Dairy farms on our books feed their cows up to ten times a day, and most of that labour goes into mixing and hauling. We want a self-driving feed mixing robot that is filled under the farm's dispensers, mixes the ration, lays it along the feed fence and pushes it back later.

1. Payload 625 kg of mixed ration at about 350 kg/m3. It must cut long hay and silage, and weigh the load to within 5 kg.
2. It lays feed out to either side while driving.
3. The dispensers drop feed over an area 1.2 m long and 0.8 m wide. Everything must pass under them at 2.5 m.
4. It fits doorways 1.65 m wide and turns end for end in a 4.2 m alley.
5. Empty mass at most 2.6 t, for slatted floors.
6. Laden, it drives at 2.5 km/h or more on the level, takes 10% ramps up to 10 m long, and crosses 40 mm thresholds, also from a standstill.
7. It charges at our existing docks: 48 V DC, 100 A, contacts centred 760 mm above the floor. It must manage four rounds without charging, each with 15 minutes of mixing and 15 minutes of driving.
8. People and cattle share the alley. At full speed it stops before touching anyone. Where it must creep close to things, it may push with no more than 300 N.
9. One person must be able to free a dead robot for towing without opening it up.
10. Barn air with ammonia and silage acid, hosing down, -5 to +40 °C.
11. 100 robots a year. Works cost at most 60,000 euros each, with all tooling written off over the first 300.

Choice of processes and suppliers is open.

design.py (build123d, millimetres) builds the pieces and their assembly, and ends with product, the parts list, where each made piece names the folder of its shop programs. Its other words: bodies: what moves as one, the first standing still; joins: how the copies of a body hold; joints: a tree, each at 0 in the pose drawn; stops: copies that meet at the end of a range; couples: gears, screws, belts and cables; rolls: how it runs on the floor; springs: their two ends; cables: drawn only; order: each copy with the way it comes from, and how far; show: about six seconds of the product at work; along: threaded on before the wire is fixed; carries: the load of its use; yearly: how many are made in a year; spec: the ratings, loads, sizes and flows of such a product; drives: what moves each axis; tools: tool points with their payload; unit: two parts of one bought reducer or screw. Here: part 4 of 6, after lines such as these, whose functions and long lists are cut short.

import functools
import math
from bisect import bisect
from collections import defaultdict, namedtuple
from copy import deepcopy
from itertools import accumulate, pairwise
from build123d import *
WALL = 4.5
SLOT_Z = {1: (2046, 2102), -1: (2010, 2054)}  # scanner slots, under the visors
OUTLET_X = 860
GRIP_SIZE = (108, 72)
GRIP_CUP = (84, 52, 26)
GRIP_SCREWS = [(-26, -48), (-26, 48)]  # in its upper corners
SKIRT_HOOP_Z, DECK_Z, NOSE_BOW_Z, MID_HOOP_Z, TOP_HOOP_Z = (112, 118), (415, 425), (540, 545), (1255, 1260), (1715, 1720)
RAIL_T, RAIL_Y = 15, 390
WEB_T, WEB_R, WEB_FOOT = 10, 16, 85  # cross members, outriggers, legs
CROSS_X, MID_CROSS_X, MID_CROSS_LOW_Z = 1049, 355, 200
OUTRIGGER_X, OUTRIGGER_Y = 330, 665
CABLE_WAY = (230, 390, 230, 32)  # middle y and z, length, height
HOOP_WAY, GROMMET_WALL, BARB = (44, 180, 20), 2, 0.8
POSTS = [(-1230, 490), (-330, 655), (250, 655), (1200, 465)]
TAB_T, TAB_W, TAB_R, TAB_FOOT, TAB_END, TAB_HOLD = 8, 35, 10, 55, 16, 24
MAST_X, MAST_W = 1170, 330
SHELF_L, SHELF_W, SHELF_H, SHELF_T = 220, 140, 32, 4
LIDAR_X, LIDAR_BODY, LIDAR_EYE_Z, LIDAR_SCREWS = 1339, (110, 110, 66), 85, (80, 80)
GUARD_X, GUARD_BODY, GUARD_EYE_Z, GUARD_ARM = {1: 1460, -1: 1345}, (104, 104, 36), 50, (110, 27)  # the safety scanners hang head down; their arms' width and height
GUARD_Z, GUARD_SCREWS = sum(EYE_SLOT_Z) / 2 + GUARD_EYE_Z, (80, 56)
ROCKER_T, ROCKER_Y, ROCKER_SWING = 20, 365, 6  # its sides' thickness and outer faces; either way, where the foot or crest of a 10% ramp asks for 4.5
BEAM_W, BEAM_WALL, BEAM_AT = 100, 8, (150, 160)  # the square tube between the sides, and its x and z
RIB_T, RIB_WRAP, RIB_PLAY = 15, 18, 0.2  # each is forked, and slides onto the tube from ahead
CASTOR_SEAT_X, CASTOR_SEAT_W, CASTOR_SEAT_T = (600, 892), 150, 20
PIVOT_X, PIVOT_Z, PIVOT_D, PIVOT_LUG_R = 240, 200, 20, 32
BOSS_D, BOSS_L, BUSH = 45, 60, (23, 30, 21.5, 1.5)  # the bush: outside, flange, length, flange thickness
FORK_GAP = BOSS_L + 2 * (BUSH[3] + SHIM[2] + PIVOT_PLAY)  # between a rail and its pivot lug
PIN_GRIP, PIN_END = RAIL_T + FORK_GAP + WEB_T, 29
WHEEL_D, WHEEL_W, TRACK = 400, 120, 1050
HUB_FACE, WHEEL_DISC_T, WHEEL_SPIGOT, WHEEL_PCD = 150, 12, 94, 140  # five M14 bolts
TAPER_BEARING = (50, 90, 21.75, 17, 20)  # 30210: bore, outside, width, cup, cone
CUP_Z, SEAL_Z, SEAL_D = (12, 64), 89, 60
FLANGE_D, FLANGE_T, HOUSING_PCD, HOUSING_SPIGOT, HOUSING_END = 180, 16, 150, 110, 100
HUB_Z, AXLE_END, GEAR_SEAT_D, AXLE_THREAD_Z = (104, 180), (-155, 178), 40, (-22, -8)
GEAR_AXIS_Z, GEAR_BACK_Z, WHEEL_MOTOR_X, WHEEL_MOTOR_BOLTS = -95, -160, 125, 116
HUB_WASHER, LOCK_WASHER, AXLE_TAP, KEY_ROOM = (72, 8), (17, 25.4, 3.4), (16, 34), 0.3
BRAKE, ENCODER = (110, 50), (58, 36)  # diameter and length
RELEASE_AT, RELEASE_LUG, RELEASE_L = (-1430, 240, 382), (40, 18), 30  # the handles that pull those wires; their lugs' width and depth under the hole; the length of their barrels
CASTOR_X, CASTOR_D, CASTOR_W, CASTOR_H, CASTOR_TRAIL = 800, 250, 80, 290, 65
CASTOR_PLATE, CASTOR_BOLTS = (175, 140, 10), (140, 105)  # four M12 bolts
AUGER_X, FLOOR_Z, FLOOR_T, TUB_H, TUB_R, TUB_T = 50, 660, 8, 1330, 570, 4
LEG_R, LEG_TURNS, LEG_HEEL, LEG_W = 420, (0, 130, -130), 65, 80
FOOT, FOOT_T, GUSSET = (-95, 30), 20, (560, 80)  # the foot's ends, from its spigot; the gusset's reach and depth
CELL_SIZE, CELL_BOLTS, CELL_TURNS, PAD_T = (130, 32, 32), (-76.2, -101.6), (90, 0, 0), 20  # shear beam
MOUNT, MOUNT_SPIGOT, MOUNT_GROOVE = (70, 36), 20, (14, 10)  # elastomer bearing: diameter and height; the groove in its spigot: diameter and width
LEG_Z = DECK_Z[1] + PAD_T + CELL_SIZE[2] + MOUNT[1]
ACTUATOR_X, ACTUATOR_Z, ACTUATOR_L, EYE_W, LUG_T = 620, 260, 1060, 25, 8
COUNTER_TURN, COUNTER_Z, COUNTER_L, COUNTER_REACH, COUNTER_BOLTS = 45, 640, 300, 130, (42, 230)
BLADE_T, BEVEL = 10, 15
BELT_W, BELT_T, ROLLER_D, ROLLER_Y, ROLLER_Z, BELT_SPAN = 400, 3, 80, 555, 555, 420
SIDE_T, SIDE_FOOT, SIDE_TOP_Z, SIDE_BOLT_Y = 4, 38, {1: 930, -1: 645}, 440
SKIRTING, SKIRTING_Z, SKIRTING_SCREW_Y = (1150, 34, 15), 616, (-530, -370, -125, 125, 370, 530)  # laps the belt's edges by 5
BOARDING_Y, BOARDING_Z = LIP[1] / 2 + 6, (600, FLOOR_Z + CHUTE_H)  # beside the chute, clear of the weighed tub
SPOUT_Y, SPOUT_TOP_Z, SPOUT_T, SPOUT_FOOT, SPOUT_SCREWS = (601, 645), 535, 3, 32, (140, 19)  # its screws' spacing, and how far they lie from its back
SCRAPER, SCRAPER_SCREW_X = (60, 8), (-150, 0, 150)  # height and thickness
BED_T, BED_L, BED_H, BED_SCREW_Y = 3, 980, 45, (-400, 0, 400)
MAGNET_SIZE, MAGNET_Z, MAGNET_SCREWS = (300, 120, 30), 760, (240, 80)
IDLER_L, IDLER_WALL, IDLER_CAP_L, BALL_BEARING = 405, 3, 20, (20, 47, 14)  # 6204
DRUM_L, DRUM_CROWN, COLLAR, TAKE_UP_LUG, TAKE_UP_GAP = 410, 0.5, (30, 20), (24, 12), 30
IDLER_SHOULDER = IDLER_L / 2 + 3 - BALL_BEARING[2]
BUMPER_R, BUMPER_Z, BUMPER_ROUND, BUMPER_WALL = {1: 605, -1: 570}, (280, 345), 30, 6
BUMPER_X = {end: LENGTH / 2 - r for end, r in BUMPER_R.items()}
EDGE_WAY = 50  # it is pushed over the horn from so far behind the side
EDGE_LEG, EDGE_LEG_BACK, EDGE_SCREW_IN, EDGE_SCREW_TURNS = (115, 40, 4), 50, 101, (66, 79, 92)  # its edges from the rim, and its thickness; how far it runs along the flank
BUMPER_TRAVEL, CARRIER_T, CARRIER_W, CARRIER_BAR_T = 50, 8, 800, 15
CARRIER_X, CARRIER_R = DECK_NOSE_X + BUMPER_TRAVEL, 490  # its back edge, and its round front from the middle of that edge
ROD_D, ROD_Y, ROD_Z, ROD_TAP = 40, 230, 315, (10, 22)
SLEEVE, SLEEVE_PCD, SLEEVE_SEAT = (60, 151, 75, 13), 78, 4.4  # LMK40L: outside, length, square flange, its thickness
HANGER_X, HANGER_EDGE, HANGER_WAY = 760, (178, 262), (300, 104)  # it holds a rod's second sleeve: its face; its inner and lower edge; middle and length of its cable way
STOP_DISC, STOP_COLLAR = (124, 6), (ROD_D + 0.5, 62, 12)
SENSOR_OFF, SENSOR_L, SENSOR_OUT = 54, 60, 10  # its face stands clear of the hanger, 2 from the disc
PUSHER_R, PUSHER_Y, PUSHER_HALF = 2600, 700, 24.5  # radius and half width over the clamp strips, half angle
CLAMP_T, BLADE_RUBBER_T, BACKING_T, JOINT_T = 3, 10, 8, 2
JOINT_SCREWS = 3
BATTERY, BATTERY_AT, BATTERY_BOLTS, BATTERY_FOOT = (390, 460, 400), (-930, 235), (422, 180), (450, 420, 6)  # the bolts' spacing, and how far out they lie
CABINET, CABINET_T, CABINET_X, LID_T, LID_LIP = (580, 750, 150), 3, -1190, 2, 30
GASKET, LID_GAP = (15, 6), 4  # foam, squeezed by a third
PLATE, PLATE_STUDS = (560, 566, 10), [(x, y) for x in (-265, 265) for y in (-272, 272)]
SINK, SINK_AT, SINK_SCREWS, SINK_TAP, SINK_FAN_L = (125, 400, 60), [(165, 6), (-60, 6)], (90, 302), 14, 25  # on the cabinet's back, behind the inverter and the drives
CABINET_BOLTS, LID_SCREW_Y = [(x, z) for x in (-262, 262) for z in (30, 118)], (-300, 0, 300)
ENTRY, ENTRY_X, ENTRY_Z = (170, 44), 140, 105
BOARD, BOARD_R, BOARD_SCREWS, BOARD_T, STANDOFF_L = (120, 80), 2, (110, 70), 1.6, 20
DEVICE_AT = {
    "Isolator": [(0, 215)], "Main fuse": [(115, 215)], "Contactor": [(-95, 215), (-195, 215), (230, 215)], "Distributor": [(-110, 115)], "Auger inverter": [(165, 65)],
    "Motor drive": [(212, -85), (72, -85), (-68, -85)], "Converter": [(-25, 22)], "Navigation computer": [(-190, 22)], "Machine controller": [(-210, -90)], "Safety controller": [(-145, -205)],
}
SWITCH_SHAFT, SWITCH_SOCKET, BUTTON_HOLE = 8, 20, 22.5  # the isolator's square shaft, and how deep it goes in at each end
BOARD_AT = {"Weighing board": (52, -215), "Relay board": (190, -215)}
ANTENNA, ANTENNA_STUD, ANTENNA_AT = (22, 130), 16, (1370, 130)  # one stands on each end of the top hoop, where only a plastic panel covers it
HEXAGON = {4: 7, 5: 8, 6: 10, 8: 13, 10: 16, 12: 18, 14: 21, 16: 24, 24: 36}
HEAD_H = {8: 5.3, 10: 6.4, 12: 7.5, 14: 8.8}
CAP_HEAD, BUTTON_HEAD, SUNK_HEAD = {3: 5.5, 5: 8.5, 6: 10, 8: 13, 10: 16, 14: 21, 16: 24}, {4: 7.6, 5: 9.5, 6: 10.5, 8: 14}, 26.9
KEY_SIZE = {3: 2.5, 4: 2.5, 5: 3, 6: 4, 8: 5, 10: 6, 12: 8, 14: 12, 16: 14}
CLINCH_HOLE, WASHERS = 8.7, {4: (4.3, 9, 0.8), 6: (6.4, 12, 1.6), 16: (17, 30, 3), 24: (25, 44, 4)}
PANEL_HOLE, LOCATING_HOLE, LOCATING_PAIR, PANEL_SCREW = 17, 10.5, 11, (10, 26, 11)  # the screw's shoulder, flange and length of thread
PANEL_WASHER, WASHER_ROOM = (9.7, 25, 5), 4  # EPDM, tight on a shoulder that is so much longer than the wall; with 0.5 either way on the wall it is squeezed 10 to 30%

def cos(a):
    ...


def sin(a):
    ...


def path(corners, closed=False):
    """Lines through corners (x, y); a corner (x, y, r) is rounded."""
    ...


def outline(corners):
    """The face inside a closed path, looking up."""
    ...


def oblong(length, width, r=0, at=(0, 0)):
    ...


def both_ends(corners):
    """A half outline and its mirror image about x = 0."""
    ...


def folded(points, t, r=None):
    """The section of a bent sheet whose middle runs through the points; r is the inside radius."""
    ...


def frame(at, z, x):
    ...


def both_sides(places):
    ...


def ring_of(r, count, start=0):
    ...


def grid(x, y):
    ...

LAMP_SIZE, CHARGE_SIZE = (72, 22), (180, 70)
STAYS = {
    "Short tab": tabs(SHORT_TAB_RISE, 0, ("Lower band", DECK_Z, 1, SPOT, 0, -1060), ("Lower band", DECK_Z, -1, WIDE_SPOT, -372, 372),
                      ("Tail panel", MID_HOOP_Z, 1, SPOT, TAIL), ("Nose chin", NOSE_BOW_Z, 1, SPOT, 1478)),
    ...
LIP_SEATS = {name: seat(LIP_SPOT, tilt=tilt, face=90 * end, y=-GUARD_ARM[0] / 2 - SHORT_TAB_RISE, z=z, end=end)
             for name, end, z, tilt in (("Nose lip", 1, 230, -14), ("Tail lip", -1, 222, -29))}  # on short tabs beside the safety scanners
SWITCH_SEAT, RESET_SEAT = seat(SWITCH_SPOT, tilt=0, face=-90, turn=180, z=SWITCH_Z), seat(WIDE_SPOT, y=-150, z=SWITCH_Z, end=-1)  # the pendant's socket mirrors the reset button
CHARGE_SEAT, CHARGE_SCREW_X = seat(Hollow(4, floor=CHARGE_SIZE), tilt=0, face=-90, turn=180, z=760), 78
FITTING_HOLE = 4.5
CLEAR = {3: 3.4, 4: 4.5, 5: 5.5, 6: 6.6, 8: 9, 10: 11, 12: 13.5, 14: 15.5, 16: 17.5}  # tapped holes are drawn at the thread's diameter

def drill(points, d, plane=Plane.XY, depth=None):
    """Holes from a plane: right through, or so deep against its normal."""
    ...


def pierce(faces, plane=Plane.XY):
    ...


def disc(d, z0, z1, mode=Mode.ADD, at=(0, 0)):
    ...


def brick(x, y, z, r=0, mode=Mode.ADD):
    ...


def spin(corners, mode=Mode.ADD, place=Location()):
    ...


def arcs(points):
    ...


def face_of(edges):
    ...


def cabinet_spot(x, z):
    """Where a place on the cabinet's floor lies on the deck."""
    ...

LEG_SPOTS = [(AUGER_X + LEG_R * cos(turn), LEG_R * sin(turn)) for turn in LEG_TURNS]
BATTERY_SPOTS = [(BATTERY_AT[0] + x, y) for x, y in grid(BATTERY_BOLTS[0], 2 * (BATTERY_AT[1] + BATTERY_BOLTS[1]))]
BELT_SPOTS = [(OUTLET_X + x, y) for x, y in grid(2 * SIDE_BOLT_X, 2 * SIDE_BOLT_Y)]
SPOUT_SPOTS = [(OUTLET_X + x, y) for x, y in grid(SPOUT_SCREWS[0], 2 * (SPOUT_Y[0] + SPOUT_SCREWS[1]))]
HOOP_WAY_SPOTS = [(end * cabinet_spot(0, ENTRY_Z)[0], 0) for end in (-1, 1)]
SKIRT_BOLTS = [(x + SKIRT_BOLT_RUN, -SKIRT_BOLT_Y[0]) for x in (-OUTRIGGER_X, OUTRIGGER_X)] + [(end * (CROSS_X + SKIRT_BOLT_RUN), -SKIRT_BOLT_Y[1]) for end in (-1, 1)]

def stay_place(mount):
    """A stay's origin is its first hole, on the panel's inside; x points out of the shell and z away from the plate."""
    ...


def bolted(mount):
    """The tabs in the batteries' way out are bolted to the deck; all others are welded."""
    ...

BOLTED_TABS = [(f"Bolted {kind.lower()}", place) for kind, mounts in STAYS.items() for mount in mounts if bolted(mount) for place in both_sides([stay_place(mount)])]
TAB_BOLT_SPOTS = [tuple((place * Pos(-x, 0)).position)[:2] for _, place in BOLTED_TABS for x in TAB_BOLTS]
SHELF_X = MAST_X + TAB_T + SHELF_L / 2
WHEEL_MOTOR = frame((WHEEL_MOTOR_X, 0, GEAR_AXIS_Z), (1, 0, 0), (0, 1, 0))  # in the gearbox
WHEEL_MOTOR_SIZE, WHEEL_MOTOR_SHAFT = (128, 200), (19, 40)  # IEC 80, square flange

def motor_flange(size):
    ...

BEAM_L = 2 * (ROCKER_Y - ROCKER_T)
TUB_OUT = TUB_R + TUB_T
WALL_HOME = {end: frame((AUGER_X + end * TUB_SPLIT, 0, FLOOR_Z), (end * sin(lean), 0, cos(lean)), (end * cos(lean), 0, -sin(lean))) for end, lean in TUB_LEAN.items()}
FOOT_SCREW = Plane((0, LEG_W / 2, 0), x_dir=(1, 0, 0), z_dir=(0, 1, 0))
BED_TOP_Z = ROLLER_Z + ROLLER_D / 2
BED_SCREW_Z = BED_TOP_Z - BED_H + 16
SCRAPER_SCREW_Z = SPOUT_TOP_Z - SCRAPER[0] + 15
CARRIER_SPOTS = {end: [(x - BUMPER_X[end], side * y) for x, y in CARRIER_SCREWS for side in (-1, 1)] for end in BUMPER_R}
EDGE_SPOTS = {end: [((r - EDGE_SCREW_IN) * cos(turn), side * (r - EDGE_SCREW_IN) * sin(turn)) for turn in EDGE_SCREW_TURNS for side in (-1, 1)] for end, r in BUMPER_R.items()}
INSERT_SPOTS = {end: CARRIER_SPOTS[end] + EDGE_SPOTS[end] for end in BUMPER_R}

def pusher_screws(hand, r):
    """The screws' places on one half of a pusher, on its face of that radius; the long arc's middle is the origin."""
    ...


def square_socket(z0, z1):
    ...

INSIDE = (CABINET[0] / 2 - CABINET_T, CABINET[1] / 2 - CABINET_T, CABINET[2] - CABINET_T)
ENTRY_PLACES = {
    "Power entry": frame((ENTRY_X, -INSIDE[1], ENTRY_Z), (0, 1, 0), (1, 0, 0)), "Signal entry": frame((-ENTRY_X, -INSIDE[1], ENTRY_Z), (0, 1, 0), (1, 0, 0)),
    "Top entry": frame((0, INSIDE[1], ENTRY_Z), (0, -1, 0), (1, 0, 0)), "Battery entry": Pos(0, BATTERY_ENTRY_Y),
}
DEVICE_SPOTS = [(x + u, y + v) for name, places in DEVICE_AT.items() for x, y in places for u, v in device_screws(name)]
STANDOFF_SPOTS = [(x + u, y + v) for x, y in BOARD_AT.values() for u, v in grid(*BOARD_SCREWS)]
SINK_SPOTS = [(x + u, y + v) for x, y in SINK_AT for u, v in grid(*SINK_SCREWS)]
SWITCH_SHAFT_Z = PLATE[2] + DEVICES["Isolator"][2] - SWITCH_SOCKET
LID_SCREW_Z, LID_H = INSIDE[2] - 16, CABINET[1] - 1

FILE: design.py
def make_cabinet():
    t, (half_w, half_h, deep) = CABINET_T, INSIDE
    with BuildPart() as p:
        for plane, half, run in ((Plane.XZ, half_w, half_h), (Plane.YZ, half_h, half_w)):
            extrude(plane * folded(both_ends([(half + t / 2, deep), (half + t / 2, -t / 2)]), t), amount=run - t - 1, both=True)
        for side in (-1, 1):  # the sides run on into the corners, which are welded
            brick(sorted((side * half_w, side * (half_w + t))), (0.3 - half_h, half_h - 0.3), (t + 2, deep))
            brick((0.3 - half_w, half_w - 0.3), sorted((side * half_h, side * (half_h + t))), (t + 2, deep))
        for place in ENTRY_PLACES.values():
            extrude(Plane(place) * oblong(*ENTRY, 6), amount=-t, mode=Mode.SUBTRACT)
        drill(PLATE_STUDS, 6)
        drill(SINK_SPOTS, CLEAR[6])
        drill([(y, LID_SCREW_Z) for y in LID_SCREW_Y], CLINCH_HOLE, Plane.YZ)
        drill(CABINET_BOLTS, CLEAR[8], Plane.XZ.offset(half_h + t), t)
    return p.part


def make_cabinet_lid():
    """Its origin is the middle of its inside."""
    half = (CABINET[0] + LID_T) / 2
    with BuildPart() as p:
        extrude(Plane.XZ * folded(both_ends([(half, -LID_LIP - LID_T), (half, LID_T / 2)]), LID_T), amount=LID_H / 2, both=True)
        drill([(y, LID_SCREW_Z - INSIDE[2] - LID_GAP) for y in LID_SCREW_Y], CLEAR[6], Plane.YZ)
        drill(DEVICE_AT["Isolator"], BUTTON_HOLE)
    return p.part


def make_lid_gasket():
    width = CABINET[0] - 1
    with BuildPart() as p:
        extrude(oblong(width, LID_H), amount=-GASKET[1])
        pierce([oblong(width - 2 * GASKET[0], LID_H - 2 * GASKET[0])])
    return p.part


def make_isolator_handle():
    """On the tail panel; it lets go of the shaft only when it stands at off."""
    with BuildPart() as p:
        disc(62, 0, 6)
        brick((-7, 7), (-28, 28), (0, 30), 6)
        disc(22, -SWITCH_SOCKET, 0)
        square_socket(-SWITCH_SOCKET, 0)
    return p.part


def make_isolator_shaft():
    with BuildPart() as p:
        extrude(oblong(SWITCH_SHAFT, SWITCH_SHAFT), amount=CABINET_X - CABINET_T - SWITCH_SHAFT_Z - SWITCH_SEAT.place.position.X)
    return p.part


def make_shaft_grommet():
    r = BUTTON_HOLE / 2
    with BuildPart() as p:
        spin([(5.7, 2), (r + 4, 2), (r + 4, 0), (r, 0), (r, -LID_T), (r + BARB, -LID_T), (r + BARB, -LID_T - 2), (5.7, -LID_T - 2)])
    return p.part


def make_heat_sink():
    """Hollow fins, with two fans at the top that blow down through them. Its sole is z = 0."""
    width, length, height = SINK
    with BuildPart() as p:
        brick((-width / 2, width / 2), (-length / 2, length / 2 + SINK_FAN_L), (-height, 0))
        for x in range(-56, 57, 8):
            brick((x - 3, x + 3), (-length / 2, length / 2), (2 - height, -16), mode=Mode.SUBTRACT)
        drill([(side * width / 4, -height / 2) for side in (-1, 1)], height - 6, Plane.XZ.offset(-length / 2), SINK_FAN_L)
        drill(grid(*SINK_SCREWS), 6, depth=SINK_TAP)
    return p.part


def make_mounting_plate():
    """Carries all devices, and leads their heat to the sinks; it and they are bedded in heat paste."""
    with BuildPart() as p:
        extrude(oblong(*PLATE[:2], 8), amount=PLATE[2])
        drill(PLATE_STUDS + SINK_SPOTS, CLEAR[6])
        drill(DEVICE_SPOTS, 5)
        drill(STANDOFF_SPOTS, 4.2)
    return p.part


def board():
    with BuildPart() as p:
        extrude(oblong(*BOARD, BOARD_R), amount=BOARD_T)
        drill(grid(*BOARD_SCREWS), 3.2)
    return p.part


def make_weighing_board():
    return board()


def make_relay_board():
    return board()


BATTERY_POLES = [(0, side * 60) for side in (-1, 1)]


def make_battery():
    """The near one; its handle looks out of the robot's side, and its poles are shrouded sockets."""
    length, width, height = BATTERY
    with BuildPart() as p:
        extrude(oblong(length, width, 10), amount=height)
        extrude(oblong(*BATTERY_FOOT[:2], 3), amount=BATTERY_FOOT[2])
        extrude(Plane.XY.offset(height / 2) * (oblong(160, 80, 15, (0, -width / 2)) - oblong(130, 56, 6, (0, -width / 2))), amount=16)
        for at in BATTERY_POLES:
            disc(30, height, height + 20, at=at)
        drill([(side * BATTERY_BOLTS[0] / 2, -BATTERY_BOLTS[1]) for side in (-1, 1)], CLEAR[10])
    return p.part


def make_scanner():
    with BuildPart() as p:
        extrude(oblong(*LIDAR_BODY[:2], 16), amount=LIDAR_BODY[2])
        spin([(0, LIDAR_BODY[2]), (40, LIDAR_BODY[2]), (47, LIDAR_EYE_Z + 15), (49, LIDAR_EYE_Z + 15), (49, LIDAR_EYE_Z + 26, 5), (0, LIDAR_EYE_Z + 26)])
        drill(grid(*LIDAR_SCREWS), 5, Plane.XY.offset(12), 12)
    return p.part


def make_safety_scanner():
    with BuildPart() as p:
        extrude(oblong(*GUARD_BODY[:2], 16), amount=GUARD_BODY[2])
        spin([(0, GUARD_BODY[2]), (34, GUARD_BODY[2]), (40, GUARD_EYE_Z + 16), (40, GUARD_EYE_Z + 28, 5), (0, GUARD_EYE_Z + 28)])
        drill(grid(*GUARD_SCREWS), 5, Plane.XY.offset(12), 12)
    return p.part


def make_barrel(d, length, head=(0, 0)):
    """A threaded sensor; its face is at z = 0, or on its head."""
    with BuildPart() as p:
        disc(d, -length, 0)
        if head[0]:
            disc(head[0], 0, head[1])
    return p.part


def make_antenna():
    d, length = ANTENNA
    with BuildPart() as p:
        spin([(0, -ANTENNA_STUD), (6, -ANTENNA_STUD), (6, 0), (d / 2, 0), (d / 2 - 2, length, 6), (0, length)])
    return p.part


def make_lamp():
    with BuildPart() as p:
        extrude(oblong(*LAMP_SIZE[::-1], 10), amount=13)
        fillet(p.edges().group_by(Axis.Z)[-1], 8)
        disc(10, -16, 0)
    return p.part


def make_stop_button():
    with BuildPart() as p:
        spin([(0, -45), (11, -45), (11, 0), (15, 0), (15, 8), (9, 8), (9, 16), (20, 16), (20, 27, 7), (0, 28)])
    return p.part


def make_charging_contact():
    with BuildPart() as p:
        extrude(oblong(*CHARGE_SIZE[::-1], 8), amount=3)
        for y in (-36, 36):
            brick((-28, 28), (y - 26, y + 26), (0, 14), 4)
        drill([(0, y) for y in (-CHARGE_SCREW_X, CHARGE_SCREW_X)], FITTING_HOLE)
    return p.part


def make_grip():
    width, height, depth = GRIP_CUP
    with BuildPart() as p:
        extrude(oblong(*GRIP_SIZE[::-1], 6), amount=3)
        fillet(p.edges().group_by(Axis.Z)[-1], 1.5)
        extrude(oblong(height, width, 8), amount=-depth)
        brick((2 - height / 2, height / 2 - 2), (2 - width / 2, width / 2 - 2), (2 - depth, 0), 6, Mode.SUBTRACT)
        brick((2 - height / 2, 8), (2 - width / 2, width / 2 - 2), (0, 3), 6, Mode.SUBTRACT)
        drill(GRIP_SCREWS, FITTING_HOLE)
    return p.part


def make_cup_washer():
    bore, _, t = PANEL_WASHER
    with BuildPart() as p:
        spin([(bore / 2, 0), (22, 0), (22, 8, 2), (15, 8, 2), (13.5, t), (bore / 2, t)])
    return p.part


# ================================================================ standard parts
def hexagon(across, z0, z1, mode=Mode.ADD):
    extrude(Plane.XY.offset(z0) * outline(ring_of(across / 2 / cos(30), 6)), amount=z1 - z0, mode=mode)


def dome_head(d, z0, height):
    """A low rim, and over it a slice of a ball."""
    rim, rise, top = 0.15 * height, 0.85 * height, d / 4
    below = (d * d / 4 - top * top - rise * rise) / (2 * rise)
    side = [(d / 2, z0 + rim), (math.sqrt(d * d / 4 + below ** 2 - (below + rise / 2) ** 2), z0 + rim + rise / 2), (top, z0 + height)]
    revolve(Plane.XZ * face_of([*arcs(side), *path([side[2], (0, z0 + height), (0, z0), (d / 2, z0), side[0]]).edges()]), Axis.Z)


def make_screw(standard, d, length):
    with BuildPart() as p:
        disc(d, -length, 0)
        if standard == "ISO4017":
            hexagon(HEXAGON[d], 0, HEAD_H[d])
        elif standard == "ISO4762":
            disc(CAP_HEAD[d], 0, d)
            hexagon(KEY_SIZE[d], 0.45 * d, d, Mode.SUBTRACT)
        elif standard == "ISO10642":
            spin([(0, 0), (SUNK_HEAD / 2, 0), (d / 2, (d - SUNK_HEAD) / 2), (0, (d - SUNK_HEAD) / 2)])
            hexagon(KEY_SIZE[d], -0.35 * d, 0, Mode.SUBTRACT)
        else:
            dome_head(BUTTON_HEAD[d], 0, 0.55 * d)
            hexagon(KEY_SIZE[d], 0.2 * d, d, Mode.SUBTRACT)
    return p.part


def make_panel_screw(grip):
    """Its shoulder seats on the stay, and its flange presses a rubber washer on the panel."""
    shoulder, head, length = PANEL_SCREW
    with BuildPart() as p:
        add(make_screw("ISO7380", 8, grip + length))
        disc(shoulder, -grip, 0)
        disc(head, 0, 1.5)
    return p.part


def make_nut(d, height, collar=0):
    with BuildPart() as p:
        hexagon(HEXAGON[d], 0, height)
        if collar:
            disc(0.94 * HEXAGON[d], height, collar)
        drill([(0, 0)], d)
    return p.part


def make_clinch_nut():
    with BuildPart() as p:
        disc(CLINCH_HOLE, -0.9, 0)
        disc(11, 0, 4)
        drill([(0, 0)], 6)
    return p.part


def make_stud(d, length):
    with BuildPart() as p:
        disc(d, 0, length)
    return p.part


def make_bush(bore, outside, length):
    """Lies below z = 0."""
    with BuildPart() as p:
        disc(outside, -length, 0)
        drill([(0, 0)], bore)
    return p.part


def make_clip():
    with BuildPart() as p:
        disc(18.5, 0, 1.1)
        drill([(0, 0)], 9)
        brick((0, 10), (-3.8, 3.8), (0, 1.1), mode=Mode.SUBTRACT)
    return p.part


# ================================================================ where each copy stands, in the order of assembly
PLACES, BOUGHT, BODIES, JOINS = defaultdict(list), {}, defaultdict(list, frame=[]), []
X, Y, Z = Vector(1, 0, 0), Vector(0, 1, 0), Vector(0, 0, 1)
FLIP = Rot(180, 0, 0)
SCREW_NAMES = {"ISO4017": "Bolt", "ISO4762": "Cap screw", "ISO7380": "Button screw", "ISO10642": "Countersunk screw"}
# Screws, nuts and washers are stainless A2-70 but for these, which are 10.9 with zinc flake. Screws that have no lock nut or wedge-lock washer are set with medium thread locker;
# those in the panels have a nylon patch instead, since liquid locker crazes ASA.
HIGH_TENSILE = ("ISO4762 M8x14", "ISO4762 M10x25", "ISO4762 M10x35", "ISO4762 M10x50", "ISO4762 M14x40", "ISO4762 M16x40", "ISO4017 M14x30")


def copies(name, *places):
    first = len(PLACES[name]) + 1
    PLACES[name] += places
    return [f"{name}-{k}" for k in range(first, first + len(places))]


def place_of(copy):
    name, k = copy.rsplit("-", 1)
    return PLACES[name][int(k) - 1]


def on(home, points, z=0, turn=Location()):
    return [home * Pos(*point, z) * turn for point in points]


def standard(name, size, places):
    BOUGHT[name] = {"bought": size}
    if size in HIGH_TENSILE:
        BOUGHT[name].update(finish="zinc steel")
    elif size.startswith(("ISO", "DIN", "STUD", "CLINCH")):
        BOUGHT[name].update(material="stainless steel 304", finish="stainless steel")
    return copies(name, *places)


def screws(kind, d, length, places):
    return standard(f"{SCREW_NAMES[kind]} M{d}x{length}", f"{kind} M{d}x{length}", places)


def studs(d, length, places):
    return standard(f"Stud M{d}x{length}", f"STUD M{d}x{length}", places)


def clinch_nuts(places):
    return standard("Clinch nut", "CLINCH M6", places)


def nuts(d, places):
    return standard(f"Nut M{d}", f"ISO4032 M{d}", places)


def lock_nuts(d, places):
    return standard(f"Lock nut M{d}", f"ISO10511 M{d}", places)


def fine_nuts(places):
    return standard("Thin nut M12", "ISO4035 M12x1", places)


def washers(d, places):
    return standard(f"Washer M{d}", f"ISO7089 M{d}", places)


def join(kind, names, *others):
    """Joins each of the copies to each of the others."""
    JOINS.extend([name, other, kind] for name in names for group in others for other in group)


def pair(kind, names, others):
    JOINS.extend([name, other, kind] for name, other in zip(names, others, strict=True))


def vec(v):
    return [round(c, 4) + 0.0 for c in v]


def put(names, way=None, travel=0, path=None):
    return [{"put": names, **({"path": [vec(move) for move in path]} if path else {"from": vec(way), "travel": travel} if way else {})}]


def each(names, travel, sign=1):
    """Copies that come in along their own z; those that come the same way share a step."""
    ways = defaultdict(list)
    for name in names:
        ways[tuple(vec(Plane(place_of(name)).z_dir * sign))].append(name)
    return [step for way, same in ways.items() for step in put(same, Vector(way), travel)]


def aside(name, steps, *way, **path):
    return [{"group": name, "steps": steps}, *put(["@" + name], *way, **path)]


def upright(x, y, z, across=X):
    """For a plate drawn with y up: its x runs along across."""
    return frame((x, y, z), across.cross(Z), across)


def turned(x, y, z, turn):
    return Pos(x, y, z) * Rot(0, 0, turn)


# ---------------------------------------------------------------- chassis: MIG fillet welds, painted afterwards
STAY_COPIES = defaultdict(list)  # by the height of the face that they are welded to
ENDS = {1: Location(), -1: Rot(0, 0, 180)}
CELLS = [turned(*at, DECK_Z[1], turn) for at, turn in zip(LEG_SPOTS, CELL_TURNS)]
POST_SPOTS = [(x, side * y) for x, y in POSTS for side in (-1, 1)]
SCANNERS = [turn * Pos(LIDAR_X, 0, sum(SLOT_Z[end]) / 2 - LIDAR_EYE_Z) for end, turn in ENDS.items()]
GUARDS = {end: turn * Pos(GUARD_X[end], 0, GUARD_Z) * FLIP for end, turn in ENDS.items()}
RELEASES = {name: upright(RELEASE_AT[0], side * RELEASE_AT[1], RELEASE_AT[2], -Y) for name, side in (("right", -1), ("left", 1))}
for kind, mounts in STAYS.items():
    for mount in mounts:
        if not bolted(mount):
            STAY_COPIES[mount.plate] += copies(kind, *both_sides([stay_place(mount)]))


def weld_chassis():
    deck = copies("Deck", Pos(0, 0, DECK_Z[0]))
    rails = copies("Rail", upright(0, RAIL_T - RAIL_Y, 0), upright(0, RAIL_Y, 0))
    crosses = copies("Cross member", *(end * Pos(CROSS_X, 0, SKIRT_HOOP_Z[1]) for end in ENDS.values()))
    outriggers = copies("Outrigger", *(end * Pos(x, -(RAIL_Y + OUTRIGGER_Y) / 2, SKIRT_HOOP_Z[1]) for end in ENDS.values() for x in (-OUTRIGGER_X, OUTRIGGER_X)))
    middle_member = copies("Middle member", upright(MID_CROSS_X - WEB_T, 0, 0, Y))
    pivot_lugs = copies("Pivot lug", upright(PIVOT_X, PIN_GRIP - RAIL_Y, PIVOT_Z), upright(PIVOT_X, RAIL_Y - RAIL_T - FORK_GAP, PIVOT_Z))
    hangers = copies("Sleeve hanger", *(end * place for end in ENDS.values() for place in (upright(HANGER_X, 0, 0, -Y), upright(HANGER_X - WEB_T, 0, 0, Y))))
    release_lugs = copies("Release lug", *RELEASES.values())
    pedestal = copies("Castor pedestal", Pos(-CASTOR_X, 0, CASTOR_H))
    pads = copies("Cell pad", *CELLS)
    lower_posts = copies("Lower post", *on(Location(), POST_SPOTS, DECK_Z[1]))
    upper_posts = copies("Upper post", *on(Location(), POST_SPOTS, MID_HOOP_Z[1]))
    nose_bow = copies("Nose bow", Pos(0, 0, NOSE_BOW_Z[0]))
    middle_hoop = copies("Middle hoop", Pos(0, 0, MID_HOOP_Z[0]))
    top_hoop = copies("Top hoop", Pos(0, 0, TOP_HOOP_Z[0]))
    masts = [*copies("Nose mast", Pos(MAST_X, 0, TOP_HOOP_Z[1])), *copies("Tail mast", ENDS[-1] * Pos(MAST_X, 0, TOP_HOOP_Z[1]))]
    shelves = copies("Scanner shelf", *(place * Pos(SHELF_X - LIDAR_X, 0) for place in SCANNERS))
    arms = copies("Nose arm", GUARDS[1]) + copies("Tail arm", GUARDS[-1])
    lip_seats = [Plane(s.place * Pos(0, 0, -WALL)) for s in LIP_SEATS.values()]
    lip_tabs = copies("Short tab", *both_sides([frame(s.origin, -Y, s.z_dir) for s in lip_seats]))
    guides = copies("Battery guide", *(Pos(BATTERY_AT[0], 0, DECK_Z[1]) * turn * Pos(BATTERY_FOOT[0] / 2 + 1, 0) for turn in ENDS.values()))
    catches = copies("Battery catch", *(Pos(BATTERY_AT[0], 0, DECK_Z[1]) * turn * upright(BATTERY_FOOT[0] / 2 - WEB_T - 1, 0, 0, Y) for turn in ENDS.values()))
    pair("weld", arms, crosses)
    pair("weld", lip_tabs, [arm for arm in arms for _ in range(2)])
    pair("weld", hangers, rails + rails[::-1])
    join("weld", rails + crosses + outriggers + middle_member + pivot_lugs + hangers + release_lugs + pedestal + pads + guides + catches + STAY_COPIES[DECK_Z[0]] + STAY_COPIES[DECK_Z[1]], deck)
    join("weld", deck, lower_posts)
    join("weld", crosses + middle_member, rails)
    pair("weld", outriggers, [rails[0], rails[0], rails[1], rails[1]])
    join("weld", pivot_lugs, middle_member)
    join("weld", pedestal, crosses[1:])
    join("weld", lower_posts[-2:] + STAY_COPIES[NOSE_BOW_Z[1]], nose_bow)
    join("weld", lower_posts + upper_posts + STAY_COPIES[MID_HOOP_Z[0]] + STAY_COPIES[MID_HOOP_Z[1]], middle_hoop)
    join("weld", upper_posts + masts + STAY_COPIES[TOP_HOOP_Z[1]], top_hoop)
    pair("weld", shelves, masts)
    web_grommets = copies("Web grommet", *(end * frame((x, side * CABLE_WAY[0], CABLE_WAY[1]), X, Y) for end, x in ((ENDS[1], CROSS_X), (ENDS[-1], CROSS_X), (ENDS[1], MID_CROSS_X)) for side in (-1, 1)))
    hoop_grommets = copies("Hoop grommet", *on(Location(), HOOP_WAY_SPOTS, MID_HOOP_Z[1]), *on(Location(), HOOP_WAY_SPOTS, TOP_HOOP_Z[1]))
    hanger_grommets = copies("Hanger grommet", *(end * frame((HANGER_X, side * HANGER_WAY[0], CABLE_WAY[1]), X, Y) for end in ENDS.values() for side in (-1, 1)))
    pair("snap", web_grommets + hoop_grommets, [plate for plate in crosses + middle_member + middle_hoop + top_hoop for _ in range(2)])
    pair("snap", hanger_grommets, hangers)
    return [
        *put(deck), *put(rails, -Z, 400), *put(crosses + middle_member, -Z, 400), *put(outriggers + pivot_lugs + hangers + release_lugs + pedestal + STAY_COPIES[DECK_Z[0]], -Z, 400),
        *put(arms[:1], X, 200), *put(arms[1:], -X, 200), *put(lip_tabs[::2], -Y, 100), *put(lip_tabs[1::2], Y, 100),
        *put(pads + guides + catches + STAY_COPIES[DECK_Z[1]], Z, 200), *put(lower_posts, Z, 200), *aside("nose bow", put(nose_bow) + put(STAY_COPIES[NOSE_BOW_Z[1]], Z, 100), X, 300),
        *aside("middle hoop", put(middle_hoop) + put(STAY_COPIES[MID_HOOP_Z[0]], -Z, 100) + put(STAY_COPIES[MID_HOOP_Z[1]], Z, 100), Z, 200),
        *put(upper_posts, Z, 200), *put(top_hoop, Z, 200), *put(masts + STAY_COPIES[TOP_HOOP_Z[1]], Z, 500), *put(shelves[:1], X, 400), *put(shelves[1:], -X, 400),
        *each(web_grommets + hoop_grommets + hanger_grommets, 40),
    ]


def fit_safety_scanners():
    return put(copies("Safety scanner", *GUARDS.values()), -Z, 100) + each(screws("ISO4762", 5, 12, [p for home in GUARDS.values() for p in on(home, grid(*GUARD_SCREWS), -SHELF_T, FLIP)]), 60)


# ---------------------------------------------------------------- wheel drives
WHEELS = {"right": frame((0, -ROCKER_Y, WHEEL_D / 2), -Y, -X), "left": frame((0, ROCKER_Y, WHEEL_D / 2), Y, -X)}
WHEEL_MOTORS = {side: home * WHEEL_MOTOR * Rot(0, 0, 180 * (side == "right")) for side, home in WHEELS.items()}


def fit_wheel_drives():
    """The steps that put the drives on the rocker, and those that put the wheels on once it hangs in the chassis."""
    steps, wheel_steps = [], []
    for side, home in WHEELS.items():
        out, motor, ahead = Plane(home).z_dir, WHEEL_MOTORS[side], Plane(home).x_dir
        bearings = [home * Pos(0, 0, CUP_Z[1]), home * Pos(0, 0, CUP_Z[0]) * FLIP]
        housing, axle, hub, wheel = (copies(name, home) for name in ("Hub housing", "Axle", "Hub", "Drive wheel"))
        cups, cones = copies("Hub bearing cup", *bearings), copies("Hub bearing cone", *bearings)
        seal, nut = copies("Hub seal", home * Pos(0, 0, SEAL_Z)), copies("Shaft nut", home * Pos(0, 0, CUP_Z[0] - TAPER_BEARING[2]) * FLIP)
        hub_key, gear_key, gearbox, gear = (copies(name, home) for name in ("Hub key", "Gear key", "Wheel gearbox", "Wheel gear"))
        pinion, stator, rotor = (copies(name, motor) for name in ("Wheel pinion", "Wheel motor", "Wheel motor rotor"))
        brake, encoder = copies("Wheel brake", motor * Pos(0, 0, WHEEL_MOTOR_SIZE[1])), copies("Wheel encoder", motor * Pos(0, 0, WHEEL_MOTOR_SIZE[1] + BRAKE[1]))
        motor_bolts = screws("ISO4017", 8, 25, on(motor, grid(WHEEL_MOTOR_BOLTS, WHEEL_MOTOR_BOLTS), motor_flange(WHEEL_MOTOR_SIZE)))
        housing_screws = screws("ISO4762", 10, 50, on(home, ring_of(HOUSING_PCD / 2, 6), FLANGE_T))
        end_washer, end_lock = copies("Hub washer", home * Pos(0, 0, HUB_Z[1])), copies("Lock washer", home * Pos(0, 0, HUB_Z[1] + HUB_WASHER[1]))
        end_screw = screws("ISO4762", 16, 40, [place_of(end_lock[0]) * Pos(0, 0, LOCK_WASHER[2])])
        wheel_bolts = screws("ISO4017", 14, 30, on(home, ring_of(WHEEL_PCD / 2, 5), HUB_FACE + WHEEL_DISC_T))
        join("press", cups + seal, housing)
        join("press", cones, axle)  # the shaft nut draws them up to their preload
        join("press", gear_key + hub_key, axle)  # in P9 seats
        BODIES[f"{side} wheel"] = axle + hub + wheel + cones + nut + hub_key + gear_key + gear + end_washer + end_lock + end_screw + wheel_bolts
        BODIES[f"{side} rotor"] = pinion + rotor
        BODIES["rocker"] += housing + cups + seal + gearbox + stator + brake + encoder + motor_bolts + housing_screws
        steps += [
            *aside(f"{side} hub", [*put(housing), *put([cups[0], cones[0]], out, 60), *put(axle, out, 280), *put(seal, out, 90), *put([cups[1], cones[1]], -out, 200),
                                   *put(nut, -out, 200), *put(gear_key, ahead, 100), *put(hub_key, ahead, 100)], out, 500),
            *aside(f"{side} gear motor", [*put(gearbox + gear + pinion), *put(stator + rotor + brake + encoder, ahead, 80), *each(motor_bolts, 320)], path=[-out * 150, -Z * 400]),
            *each(housing_screws, 350),
        ]
        wheel_steps += [*each(hub, 250), *each(end_washer, 250), *each(end_lock, 250), *each(end_screw, 250), *each(wheel, 300), *each(wheel_bolts, 250)]
    return steps, wheel_steps


def fit_releases():
    return each(copies("Release handle", *RELEASES.values()), 200) + put(fine_nuts([home * Pos(0, 0, -LUG_T) * FLIP for home in RELEASES.values()]), path=[X * 40, -Z * 400])


# ---------------------------------------------------------------- castors and rocker
CASTORS = {"rear": Pos(-CASTOR_X, 0, CASTOR_H), "front": Pos(CASTOR_X, 0, CASTOR_H)}
PIVOTS = [frame((PIVOT_X, side * (RAIL_Y - RAIL_T - FORK_GAP / 2), PIVOT_Z), Y * side, X) for side in (-1, 1)]


def fit_castor(end):
    home = CASTORS[end]
    plate, fork = copies("Castor plate", home), copies("Castor fork", home)
    roller = copies("Castor wheel", home * frame((-CASTOR_TRAIL, 0, CASTOR_D / 2 - CASTOR_H), Y, X))
    BODIES[f"{end} fork"], BODIES[f"{end} castor wheel"] = fork, roller
    steps, beneath = put(plate + fork + roller, -Z, 300), on(home, grid(*CASTOR_BOLTS), -CASTOR_PLATE[2], FLIP)
    if end == "rear":  # bolted through the pedestal
        steps += put(screws("ISO4017", 12, 40, on(home, grid(*CASTOR_BOLTS), WEB_T)), Z, 2000)
        fasteners = lock_nuts(12, beneath)
    else:
        fasteners = screws("ISO4017", 12, 25, beneath)
        BODIES["rocker"] += plate + fasteners
    return steps + [step for name, (_, y) in zip(fasteners, grid(*CASTOR_BOLTS)) for step in put([name], path=[-Z * 27, Y * 1.5 * y, -Z * 300])]


def fit_rocker():
    """It is welded, painted and fitted with its drives and castor, and then lifted in from below."""
    beam = copies("Rocker beam", frame((BEAM_AT[0], -BEAM_L / 2, BEAM_AT[1]), Y, -Z))
    sides = copies("Rocker side", upright(0, ROCKER_T - ROCKER_Y, 0), upright(0, ROCKER_Y, 0))
    ribs = copies("Rocker rib", upright(0, -CASTOR_SEAT_W / 2, 0), upright(0, CASTOR_SEAT_W / 2 + RIB_T, 0))
    castor_seat, bosses = copies("Castor seat", CASTORS["front"]), copies("Pivot boss", *PIVOTS)
    boss_ends = [pivot * turn * Pos(0, 0, BOSS_L / 2) for pivot in PIVOTS for turn in (Location(), FLIP)]
    bushes, shims = copies("Pivot bush", *boss_ends), copies("Pivot shim", *(p * Pos(0, 0, BUSH[3]) for p in boss_ends))
    join("weld", sides + ribs, beam)
    join("weld", ribs, castor_seat)
    pair("weld", bosses, sides)
    pair("press", bushes, [boss for boss in bosses for _ in range(2)])
    BODIES["rocker"] += beam + sides + ribs + castor_seat + bosses + bushes
    drive_steps, wheel_steps = fit_wheel_drives()
    steps = aside("rocker", [*put(beam), *put(ribs, X, 200), *put(castor_seat, Z, 100), *put(sides[:1], -Y, 100), *put(sides[1:], Y, 100), *each(bosses, 100), *each(bushes, 60),
                             *drive_steps, *fit_castor("front")], -Z, 500) + put(shims, -Z, 300)
    for pivot in PIVOTS:
        head, inward = pivot * Pos(0, 0, FORK_GAP / 2 + RAIL_T), [Plane(pivot).z_dir * -40, -Z * 300]
        tail = head * Pos(0, 0, -PIN_GRIP) * FLIP
        steps += each(copies("Pivot pin", head), 400) + put(washers(16, [tail]), path=inward) + put(lock_nuts(16, [tail * Pos(0, 0, WASHERS[16][2])]), path=inward)
    return steps + wheel_steps


# ---------------------------------------------------------------- bumpers
SLIDES = {end: [turn * frame((CROSS_X, y, ROD_Z), X, Y * math.copysign(1, y)) for y in (-ROD_Y, ROD_Y)] for end, turn in ENDS.items()}
EDGES = {1: ("Ribbed safety edge", "Far ribbed safety edge"), -1: ("Safety edge", "Far safety edge")}


def fit_bumpers():
    steps = []
    for end, name in ((1, "front"), (-1, "rear")):
        home, out, slides = ENDS[end] * Pos(BUMPER_X[end], 0, BUMPER_Z[0]), X * end, SLIDES[end]
        hung = [s * Pos(0, 0, HANGER_X - CROSS_X) for s in slides]
        inner_sleeves, sleeves = (copies("Ball sleeve", *seats) for seats in (hung, slides))
        inner_screws, sleeve_screws = (screws("ISO4762", 8, 14, [p for s in seats for p in on(s, ring_of(SLEEVE_PCD / 2, 4, 45), SLEEVE_SEAT)]) for seats in (hung, slides))
        sensors = copies("Bumper sensor", *(s * Pos(SENSOR_OFF, 0, -WEB_T - SENSOR_OUT) * FLIP for s in hung))
        sensor_nuts = fine_nuts([s * Pos(SENSOR_OFF, 0) for s in hung])
        carrier, bar = copies("Bumper carrier", ENDS[end] * Pos(CARRIER_X, 0, BUMPER_Z[0])), copies("Carrier bar", ENDS[end] * upright(CARRIER_X, 0, BUMPER_Z[0], Y))
        moulding, rod_ends = copies(f"{name.capitalize()} bumper", home), [s * Pos(0, 0, -WEB_T - STOP_COLLAR[2]) for s in hung]
        rods, springs = copies("Bumper rod", *rod_ends), copies("Bumper spring", *(s * Pos(0, 0, SLEEVE[1]) for s in slides))
        discs, collars = copies("Stop disc", *(p * FLIP for p in rod_ends)), copies("Stop collar", *rod_ends)
        edges = [copy for edge in EDGES[end] for copy in copies(edge, home)]
        rod_screws = screws("ISO4762", 10, 35, [s * Pos(0, 0, CARRIER_X + CARRIER_BAR_T - CROSS_X) for s in slides])
        disc_screws = screws("ISO4762", 10, 25, [p * Pos(0, 0, -STOP_DISC[1]) * FLIP for p in rod_ends])
        inserts = standard("Insert M6", "INSERT M6x6", on(home, INSERT_SPOTS[end], 0, FLIP))
        moulding_screws = screws("ISO7380", 6, 16, on(home, CARRIER_SPOTS[end], -CARRIER_T, FLIP)) + screws("ISO7380", 6, 10, on(home, EDGE_SPOTS[end], -EDGE_LEG[2], FLIP))
        join("press", inserts, moulding)  # knurled, and melted into the wall
        join("weld", bar, carrier)
        pair("weld", collars, discs)
        BODIES[f"{name} bumper"] = carrier + bar + moulding + edges + rods + discs + collars + rod_screws + disc_screws + inserts + moulding_screws
        moulding_steps = [*put(moulding), *put(inserts, -Z, 40), *(step for edge, side in zip(edges, (-1, 1)) for step in put([edge], Y * side * cos(EDGE_WAY) - out * sin(EDGE_WAY), 400))]
        steps += [
            *put(inner_sleeves, path=[out * 5, -Z * 400]), *put(inner_screws, path=[out * 170, -Z * 400]), *put(sensors, path=[out * 80, -Z * 400]), *put(sensor_nuts, path=[out * 80, -Z * 400]),
            *put(sleeves, out, 700), *put(sleeve_screws, out, 700), *put(springs, out, 700),
            *aside(f"{name} bumper", [*put(carrier), *put(bar, Z, 100), *put(rods, -out, 100), *put(rod_screws, out, 60), *aside(f"{name} moulding", moulding_steps, Z, 200), *put(moulding_screws, -Z, 40)], out, 900),
            *(step for disc, collar in zip(discs, collars) for step in aside(disc.lower(), put([disc]) + put([collar], out, 40), path=[-out * 20, -Z * 400])),
            *put(disc_screws, path=[-out * 40, -Z * 400]),
        ]
    return steps


# ---------------------------------------------------------------- skirt bows and pushers
PUSHER = turned(0, -PUSHER_Y, 0, -90)


def fit_skirt():
    steps = []
    for side, turn in zip(("right", "left"), ENDS.values()):
        home = turn * PUSHER
        out, seats = Plane(home).x_dir, [home * Pos(-PUSHER_R, 0) * place for hand in (1, -1) for place in pusher_screws(hand, PUSHER_R)]
        bow, backing = copies("Skirt bow", turn * Pos(0, 0, SKIRT_HOOP_Z[0])), copies("Pusher backing", home)
        knees = [name for name in STAY_COPIES[SKIRT_HOOP_Z[1]] if place_of(name).position.dot(out) > 0]
        join("weld", backing + knees, bow)
        skirt_steps = [*put(bow), *put(backing, -Z, 100), *put(knees, Z, 200), *put(copies("Pusher blade", home), out, 400),
                       *put(copies("Right hand clamp", home) + copies("Left hand clamp", home), out, 400), *put(copies("Pusher joint", home), out, 100),
                       *each(screws("ISO7380", 8, 25, [p * Pos(0, 0, JOINT_T) for p in seats[:JOINT_SCREWS]]) + screws("ISO7380", 8, 20, seats[JOINT_SCREWS:]), 60)]
        steps += aside(f"{side} skirt", skirt_steps, path=[-Z * 2, out * 700]) + each(screws("ISO4017", 10, 16, on(turn, SKIRT_BOLTS, SKIRT_HOOP_Z[0], FLIP)), 200)
    return steps


# ---------------------------------------------------------------- cabinet and batteries
CABINET_HOME = frame((CABINET_X - CABINET_T, 0, DECK_Z[1] + CABINET[1] / 2), -X, -Y)
LID_HOME, LID_SEATS = CABINET_HOME * Pos(0, 0, INSIDE[2] + LID_GAP), [CABINET_HOME * frame((side * CABINET[0] / 2, y, LID_SCREW_Z), X * side, Y) for side in (-1, 1) for y in LID_SCREW_Y]

def fit_cabinet():
    cabinet, plate = copies("Cabinet", CABINET_HOME), copies("Mounting plate", CABINET_HOME)
    plate_studs, lid_nuts = studs(6, 25, on(CABINET_HOME, PLATE_STUDS, -CABINET_T)), clinch_nuts([p * Pos(0, 0, -CABINET_T) * FLIP for p in LID_SEATS])
    standoffs = standard("Standoff", f"STANDOFF M3x{STANDOFF_L}", on(CABINET_HOME, STANDOFF_SPOTS))
    entries = [copy for name, place in ENTRY_PLACES.items() for copy in copies(name, CABINET_HOME * place)]
    devices = [copy for name, places in DEVICE_AT.items() for copy in copies(name, *on(CABINET_HOME, places, PLATE[2]))]
    boards = [copy for name, at in BOARD_AT.items() for copy in copies(name, *on(CABINET_HOME, [at], STANDOFF_L))]
    lid, gasket = copies("Cabinet lid", LID_HOME), copies("Lid gasket", LID_HOME)
    shaft, shaft_grommet = copies("Isolator shaft", *on(CABINET_HOME, DEVICE_AT["Isolator"], SWITCH_SHAFT_Z)), copies("Shaft grommet", *on(LID_HOME, DEVICE_AT["Isolator"], LID_T))
    sinks = copies("Heat sink", *on(CABINET_HOME, SINK_AT, -CABINET_T))
    join("press", plate_studs + lid_nuts, cabinet)  # self-clinching, as are the standoffs
    join("press", standoffs, plate)
    join("snap", entries, cabinet)
    join("snap", shaft_grommet, lid)
    join("glue", gasket, lid)
    plate_steps = [*put(plate), *put(standoffs, X, 40), *put(devices + boards, -X, 200), *put(screws("ISO4762", 5, 12, on(CABINET_HOME, DEVICE_SPOTS, PLATE[2] + 4)), -X, 200),
                   *put(screws("ISO4762", 3, 8, on(CABINET_HOME, STANDOFF_SPOTS, STANDOFF_L + BOARD_T)), -X, 200)]
    cabinet_steps = [*put(cabinet), *put(plate_studs, X, 40), *aside("mounting plate", plate_steps, -X, 200), *put(lock_nuts(6, on(CABINET_HOME, PLATE_STUDS, PLATE[2])), -X, 200),
                     *put(sinks, X, 100), *put(screws("ISO4762", 6, 25, on(CABINET_HOME, SINK_SPOTS, PLATE[2])), -X, 200),
                     *(step for name in lid_nuts + entries for step in put([name], path=[Plane(place_of(name)).z_dir * (20 if name in entries else 3), -X * 200]))]
    return [
        *aside("cabinet", cabinet_steps, path=[Z * 40, X * 260, Z * 1800]),
        *put(screws("ISO4017", 8, 12, on(Location(), [cabinet_spot(*at) for at in CABINET_BOLTS], DECK_Z[1] + CABINET_T)), path=[Z * 30, -X * 400]),
        *aside("lid", put(lid) + put(gasket, X, 60) + put(shaft_grommet, -X, 60), path=[-X * 100, Z * 10, -Y * 1100]),
        *each(screws("ISO7380", 6, 10, [p * Pos(0, 0, LID_T) for p in LID_SEATS]), 40), *put(shaft, -X, 400),
    ]


def fit_batteries():
    """Each slides in from its side between the guides, up to the catches; only its outer end is bolted."""
    steps = []
    for side in (-1, 1):
        steps += put(copies("Battery", turned(BATTERY_AT[0], side * BATTERY_AT[1], DECK_Z[1], 90 + 90 * side)), Y * side, 900)
        steps += put(screws("ISO4017", 10, 16, on(Location(), [at for at in BATTERY_SPOTS if at[1] * side > 0], DECK_Z[1] + BATTERY_FOOT[2])), path=[Z * 30, Y * side * 900])
        steps += put([copy for name, place in BOLTED_TABS if place.position.Y * side > 0 for copy in copies(name, place)], Y * side, 400)
        steps += put(screws("ISO4017", 8, 16, on(Location(), [at for at in TAB_BOLT_SPOTS if at[1] * side > 0], DECK_Z[1] + TAB_T)), path=[Z * 200, Y * side * 400])
    return steps


# ---------------------------------------------------------------- cross belt
BELT_SIDES = {end: turned(OUTLET_X + end * (BELT_SPAN / 2 + SIDE_T), 0, DECK_Z[1], 90 - 90 * end) for end in (1, -1)}
DRUM, IDLER = (frame((OUTLET_X, y, ROLLER_Z), X, Y) for y in (ROLLER_Y, -ROLLER_Y))
IDLER_ENDS = [IDLER, IDLER * FLIP]
MAGNET = frame((OUTLET_X + BELT_SPAN / 2, 0, MAGNET_Z), X, Y)


def fit_belt():
    belt_wall, belt_side = copies("Belt wall", BELT_SIDES[1]), copies("Belt side", BELT_SIDES[-1])
    bed, belt = copies("Belt bed", turned(OUTLET_X, 0, BED_TOP_Z, 90)), copies("Belt", Pos(OUTLET_X, 0, ROLLER_Z))
    drum, drum_stator = copies("Drum", DRUM), copies("Drum stator", DRUM)
    idler_tube, idler_axle = copies("Idler tube", IDLER), copies("Idler axle", IDLER)
    idler_caps = copies("Idler cap", *(end * Pos(0, 0, IDLER_L / 2 + 3 - IDLER_CAP_L) for end in IDLER_ENDS))
    inner_rings, outer_rings = (standard(f"Idler bearing {ring} ring", "BEARING 6204", [end * Pos(0, 0, IDLER_SHOULDER) for end in IDLER_ENDS]) for ring in ("inner", "outer"))
    spacers = copies("Idler spacer", *(end * Pos(0, 0, IDLER_SHOULDER + BALL_BEARING[2]) for end in IDLER_ENDS))
    collars = copies("Take-up collar", *(end * Pos(0, 0, BELT_SPAN / 2 + SIDE_T) for end in IDLER_ENDS))
    idler_screws = screws("ISO4017", 10, 40, [end * Pos(0, 0, BELT_SPAN / 2 + SIDE_T + COLLAR[1]) for end in IDLER_ENDS])
    jacks = [end * frame((COLLAR[0] / 2 + TAKE_UP_GAP + TAKE_UP_LUG[1], 0, BELT_SPAN / 2 + SIDE_T + TAKE_UP_LUG[0] / 2), X, Y) for end in IDLER_ENDS]
    jack_lugs, jack_nuts = copies("Take-up lug", *jacks), nuts(8, jacks)
    jack_screws = screws("ISO4017", 8, 60, [p * Pos(0, 0, 60 - TAKE_UP_GAP - TAKE_UP_LUG[1]) for p in jacks])
    bed_nuts = clinch_nuts([home * frame((-SIDE_T - BED_T, y, BED_SCREW_Z - DECK_Z[1]), -X, Y) for home in BELT_SIDES.values() for y in BED_SCREW_Y])
    bed_screws = {end: screws("ISO7380", 6, 12, [home * frame((0, y, BED_SCREW_Z - DECK_Z[1]), X, Y) for y in BED_SCREW_Y]) for end, home in BELT_SIDES.items()}
    skirtings = {end: home * frame((-SIDE_T, 0, SKIRTING_Z - DECK_Z[1]), -X, Y) for end, home in BELT_SIDES.items()}
    skirting_steps = put(copies("Side board", *(upright(OUTLET_X - BELT_SPAN / 2 - 1.5 * SIDE_T, 0, 0, Y * side) for side in (-1, 1))), -X, 60)
    for end, home in skirtings.items():
        behind = [home * Pos(y, 0, -SIDE_T * (1 + (end < 0 and abs(y) > BOARDING_Y))) * FLIP for y in SKIRTING_SCREW_Y]
        skirting_steps += each(copies("Skirting", home), 60) + each(screws("ISO7380", 6, 35, on(home, [(y, 0) for y in SKIRTING_SCREW_Y], SKIRTING[2])), 60) + each(lock_nuts(6, behind), 60)
    join("weld", idler_caps, idler_tube)  # a light TIG seam, clear of the bearing's seat
    pair("weld", jack_lugs, belt_wall + belt_side)
    join("press", bed_nuts, bed)
    pair("press", outer_rings, idler_caps)
    join("press", inner_rings, idler_axle)
    BODIES["drum"], BODIES["idler"] = drum, idler_tube + idler_caps + outer_rings
    idler_steps = [*put(idler_tube), *each(idler_caps, 60), *put(idler_axle, X, 460), *put([inner_rings[0], outer_rings[0]], X, 60), *put([inner_rings[1], outer_rings[1]], -X, 60), *each(spacers, 60)]
    return [
        *aside("cross belt", [*put(belt_side), *put(jack_lugs[1:], -X, 60), *aside("belt bed", put(bed) + each(bed_nuts, 40), X, 100), *each(bed_screws[-1], 40), *put(drum + drum_stator, X, 460),
                              *aside("idler", idler_steps, X, 460), *each(collars[1:], 60), *each(idler_screws[1:], 60), *put(belt, X, 460), *aside("belt wall", put(belt_wall) + put(jack_lugs[:1], X, 60), X, 100),
                              *each(collars[:1], 60), *each(bed_screws[1] + idler_screws[:1], 60), *each(jack_nuts, 30), *each(jack_screws, 62), *put(copies("Magnet", MAGNET), -X, 500),
                              *each(screws("ISO4017", 8, 16, on(MAGNET, grid(*MAGNET_SCREWS), SIDE_T)), 60), *skirting_steps], -Y, 1500),
        *put(screws("ISO4017", 8, 16, on(Location(), BELT_SPOTS, DECK_Z[1] + SIDE_T)), Z, 60),
    ]


def fit_spouts():
    """Each is pushed in until its scraper lies on the belt, and screwed down from under the deck."""
    steps = []
    for side, turn in zip(("left", "right"), ENDS.values()):
        home = Pos(OUTLET_X, 0) * turn
        back, feet, spots = home * upright(0, SPOUT_Y[0], 0), [(x - OUTLET_X, y) for x, y in SPOUT_SPOTS if y > 0], [(x, SCRAPER_SCREW_Z) for x in SCRAPER_SCREW_X]
        spout, foot_nuts = copies("Spout", home), clinch_nuts(on(home, feet, DECK_Z[1] + SPOUT_T))
        join("press", foot_nuts, spout)
        spout_steps = [*put(spout), *each(foot_nuts, 40), *each(copies("Scraper", back), 40), *each(screws("ISO7380", 6, 20, on(back, spots, -SPOUT_T, FLIP)), 60), *each(lock_nuts(6, on(back, spots, SCRAPER[1])), 40)]
        steps += aside(f"{side} spout", spout_steps, Plane(home).y_dir, 300) + each(washers(6, on(home, feet, DECK_Z[0], FLIP)), 60)
        steps += each(screws("ISO7380", 6, 20, on(home, feet, DECK_Z[0] - WASHERS[6][2], FLIP)), 60)
    return steps


# ---------------------------------------------------------------- load cells, each over a stop bolt that is set 0.5 clear and takes an overload
CELL_Z = PAD_T + CELL_SIZE[2]


def fit_load_cells():
    return [
        *put(nuts(10, CELLS), Z, 1800), *put(screws("ISO4017", 10, 25, [cell * Pos(0, 0, PAD_T - 0.5 - HEAD_H[10]) for cell in CELLS]), Z, 1800),
        *put(copies("Load cell", *(cell * Pos(0, 0, PAD_T) for cell in CELLS)), Z, 1800),
        *put(screws("ISO4017", 12, 50, [cell * Pos(x, 0, CELL_Z) for cell in CELLS for x in CELL_BOLTS]), Z, 1800), *put(copies("Cell mount", *(cell * Pos(0, 0, CELL_Z) for cell in CELLS)), Z, 1800),
    ]


# ---------------------------------------------------------------- tub: TIG welded and passivated
TUB, FRONT, REAR = Pos(AUGER_X, 0, FLOOR_Z), WALL_HOME[1], WALL_HOME[-1]
COUNTERS = [REAR * Rot(0, 0, side * COUNTER_TURN) * upright(TUB_OUT, BLADE_T / 2, COUNTER_Z) for side in (-1, 1)]
FEET = [TUB * Rot(0, 0, turn) * Pos(LEG_R, 0, LEG_Z + FOOT_T / 2 - FLOOR_Z) * Rot(180 * (turn >= 0), 0, 0) for turn in LEG_TURNS]  # each with its screw toward a side
FOOT_NUTS, FOOT_SCREW_L = [foot * FOOT_SCREW.location for foot in FEET], 45
FOOT_SCREWS = [nut * Pos(0, 0, MOUNT_GROOVE[0] / 2 + FOOT_SCREW_L - LEG_W / 2) for nut in FOOT_NUTS]
FRONT_OUT, FRONT_UP = Plane(FRONT).x_dir, Plane(FRONT).z_dir


def lugs(name, z):
    return copies(name, *(FRONT * upright(ACTUATOR_X, y, z) for y in (-EYE_W / 2 - 0.5, EYE_W / 2 + 0.5 + LUG_T)))
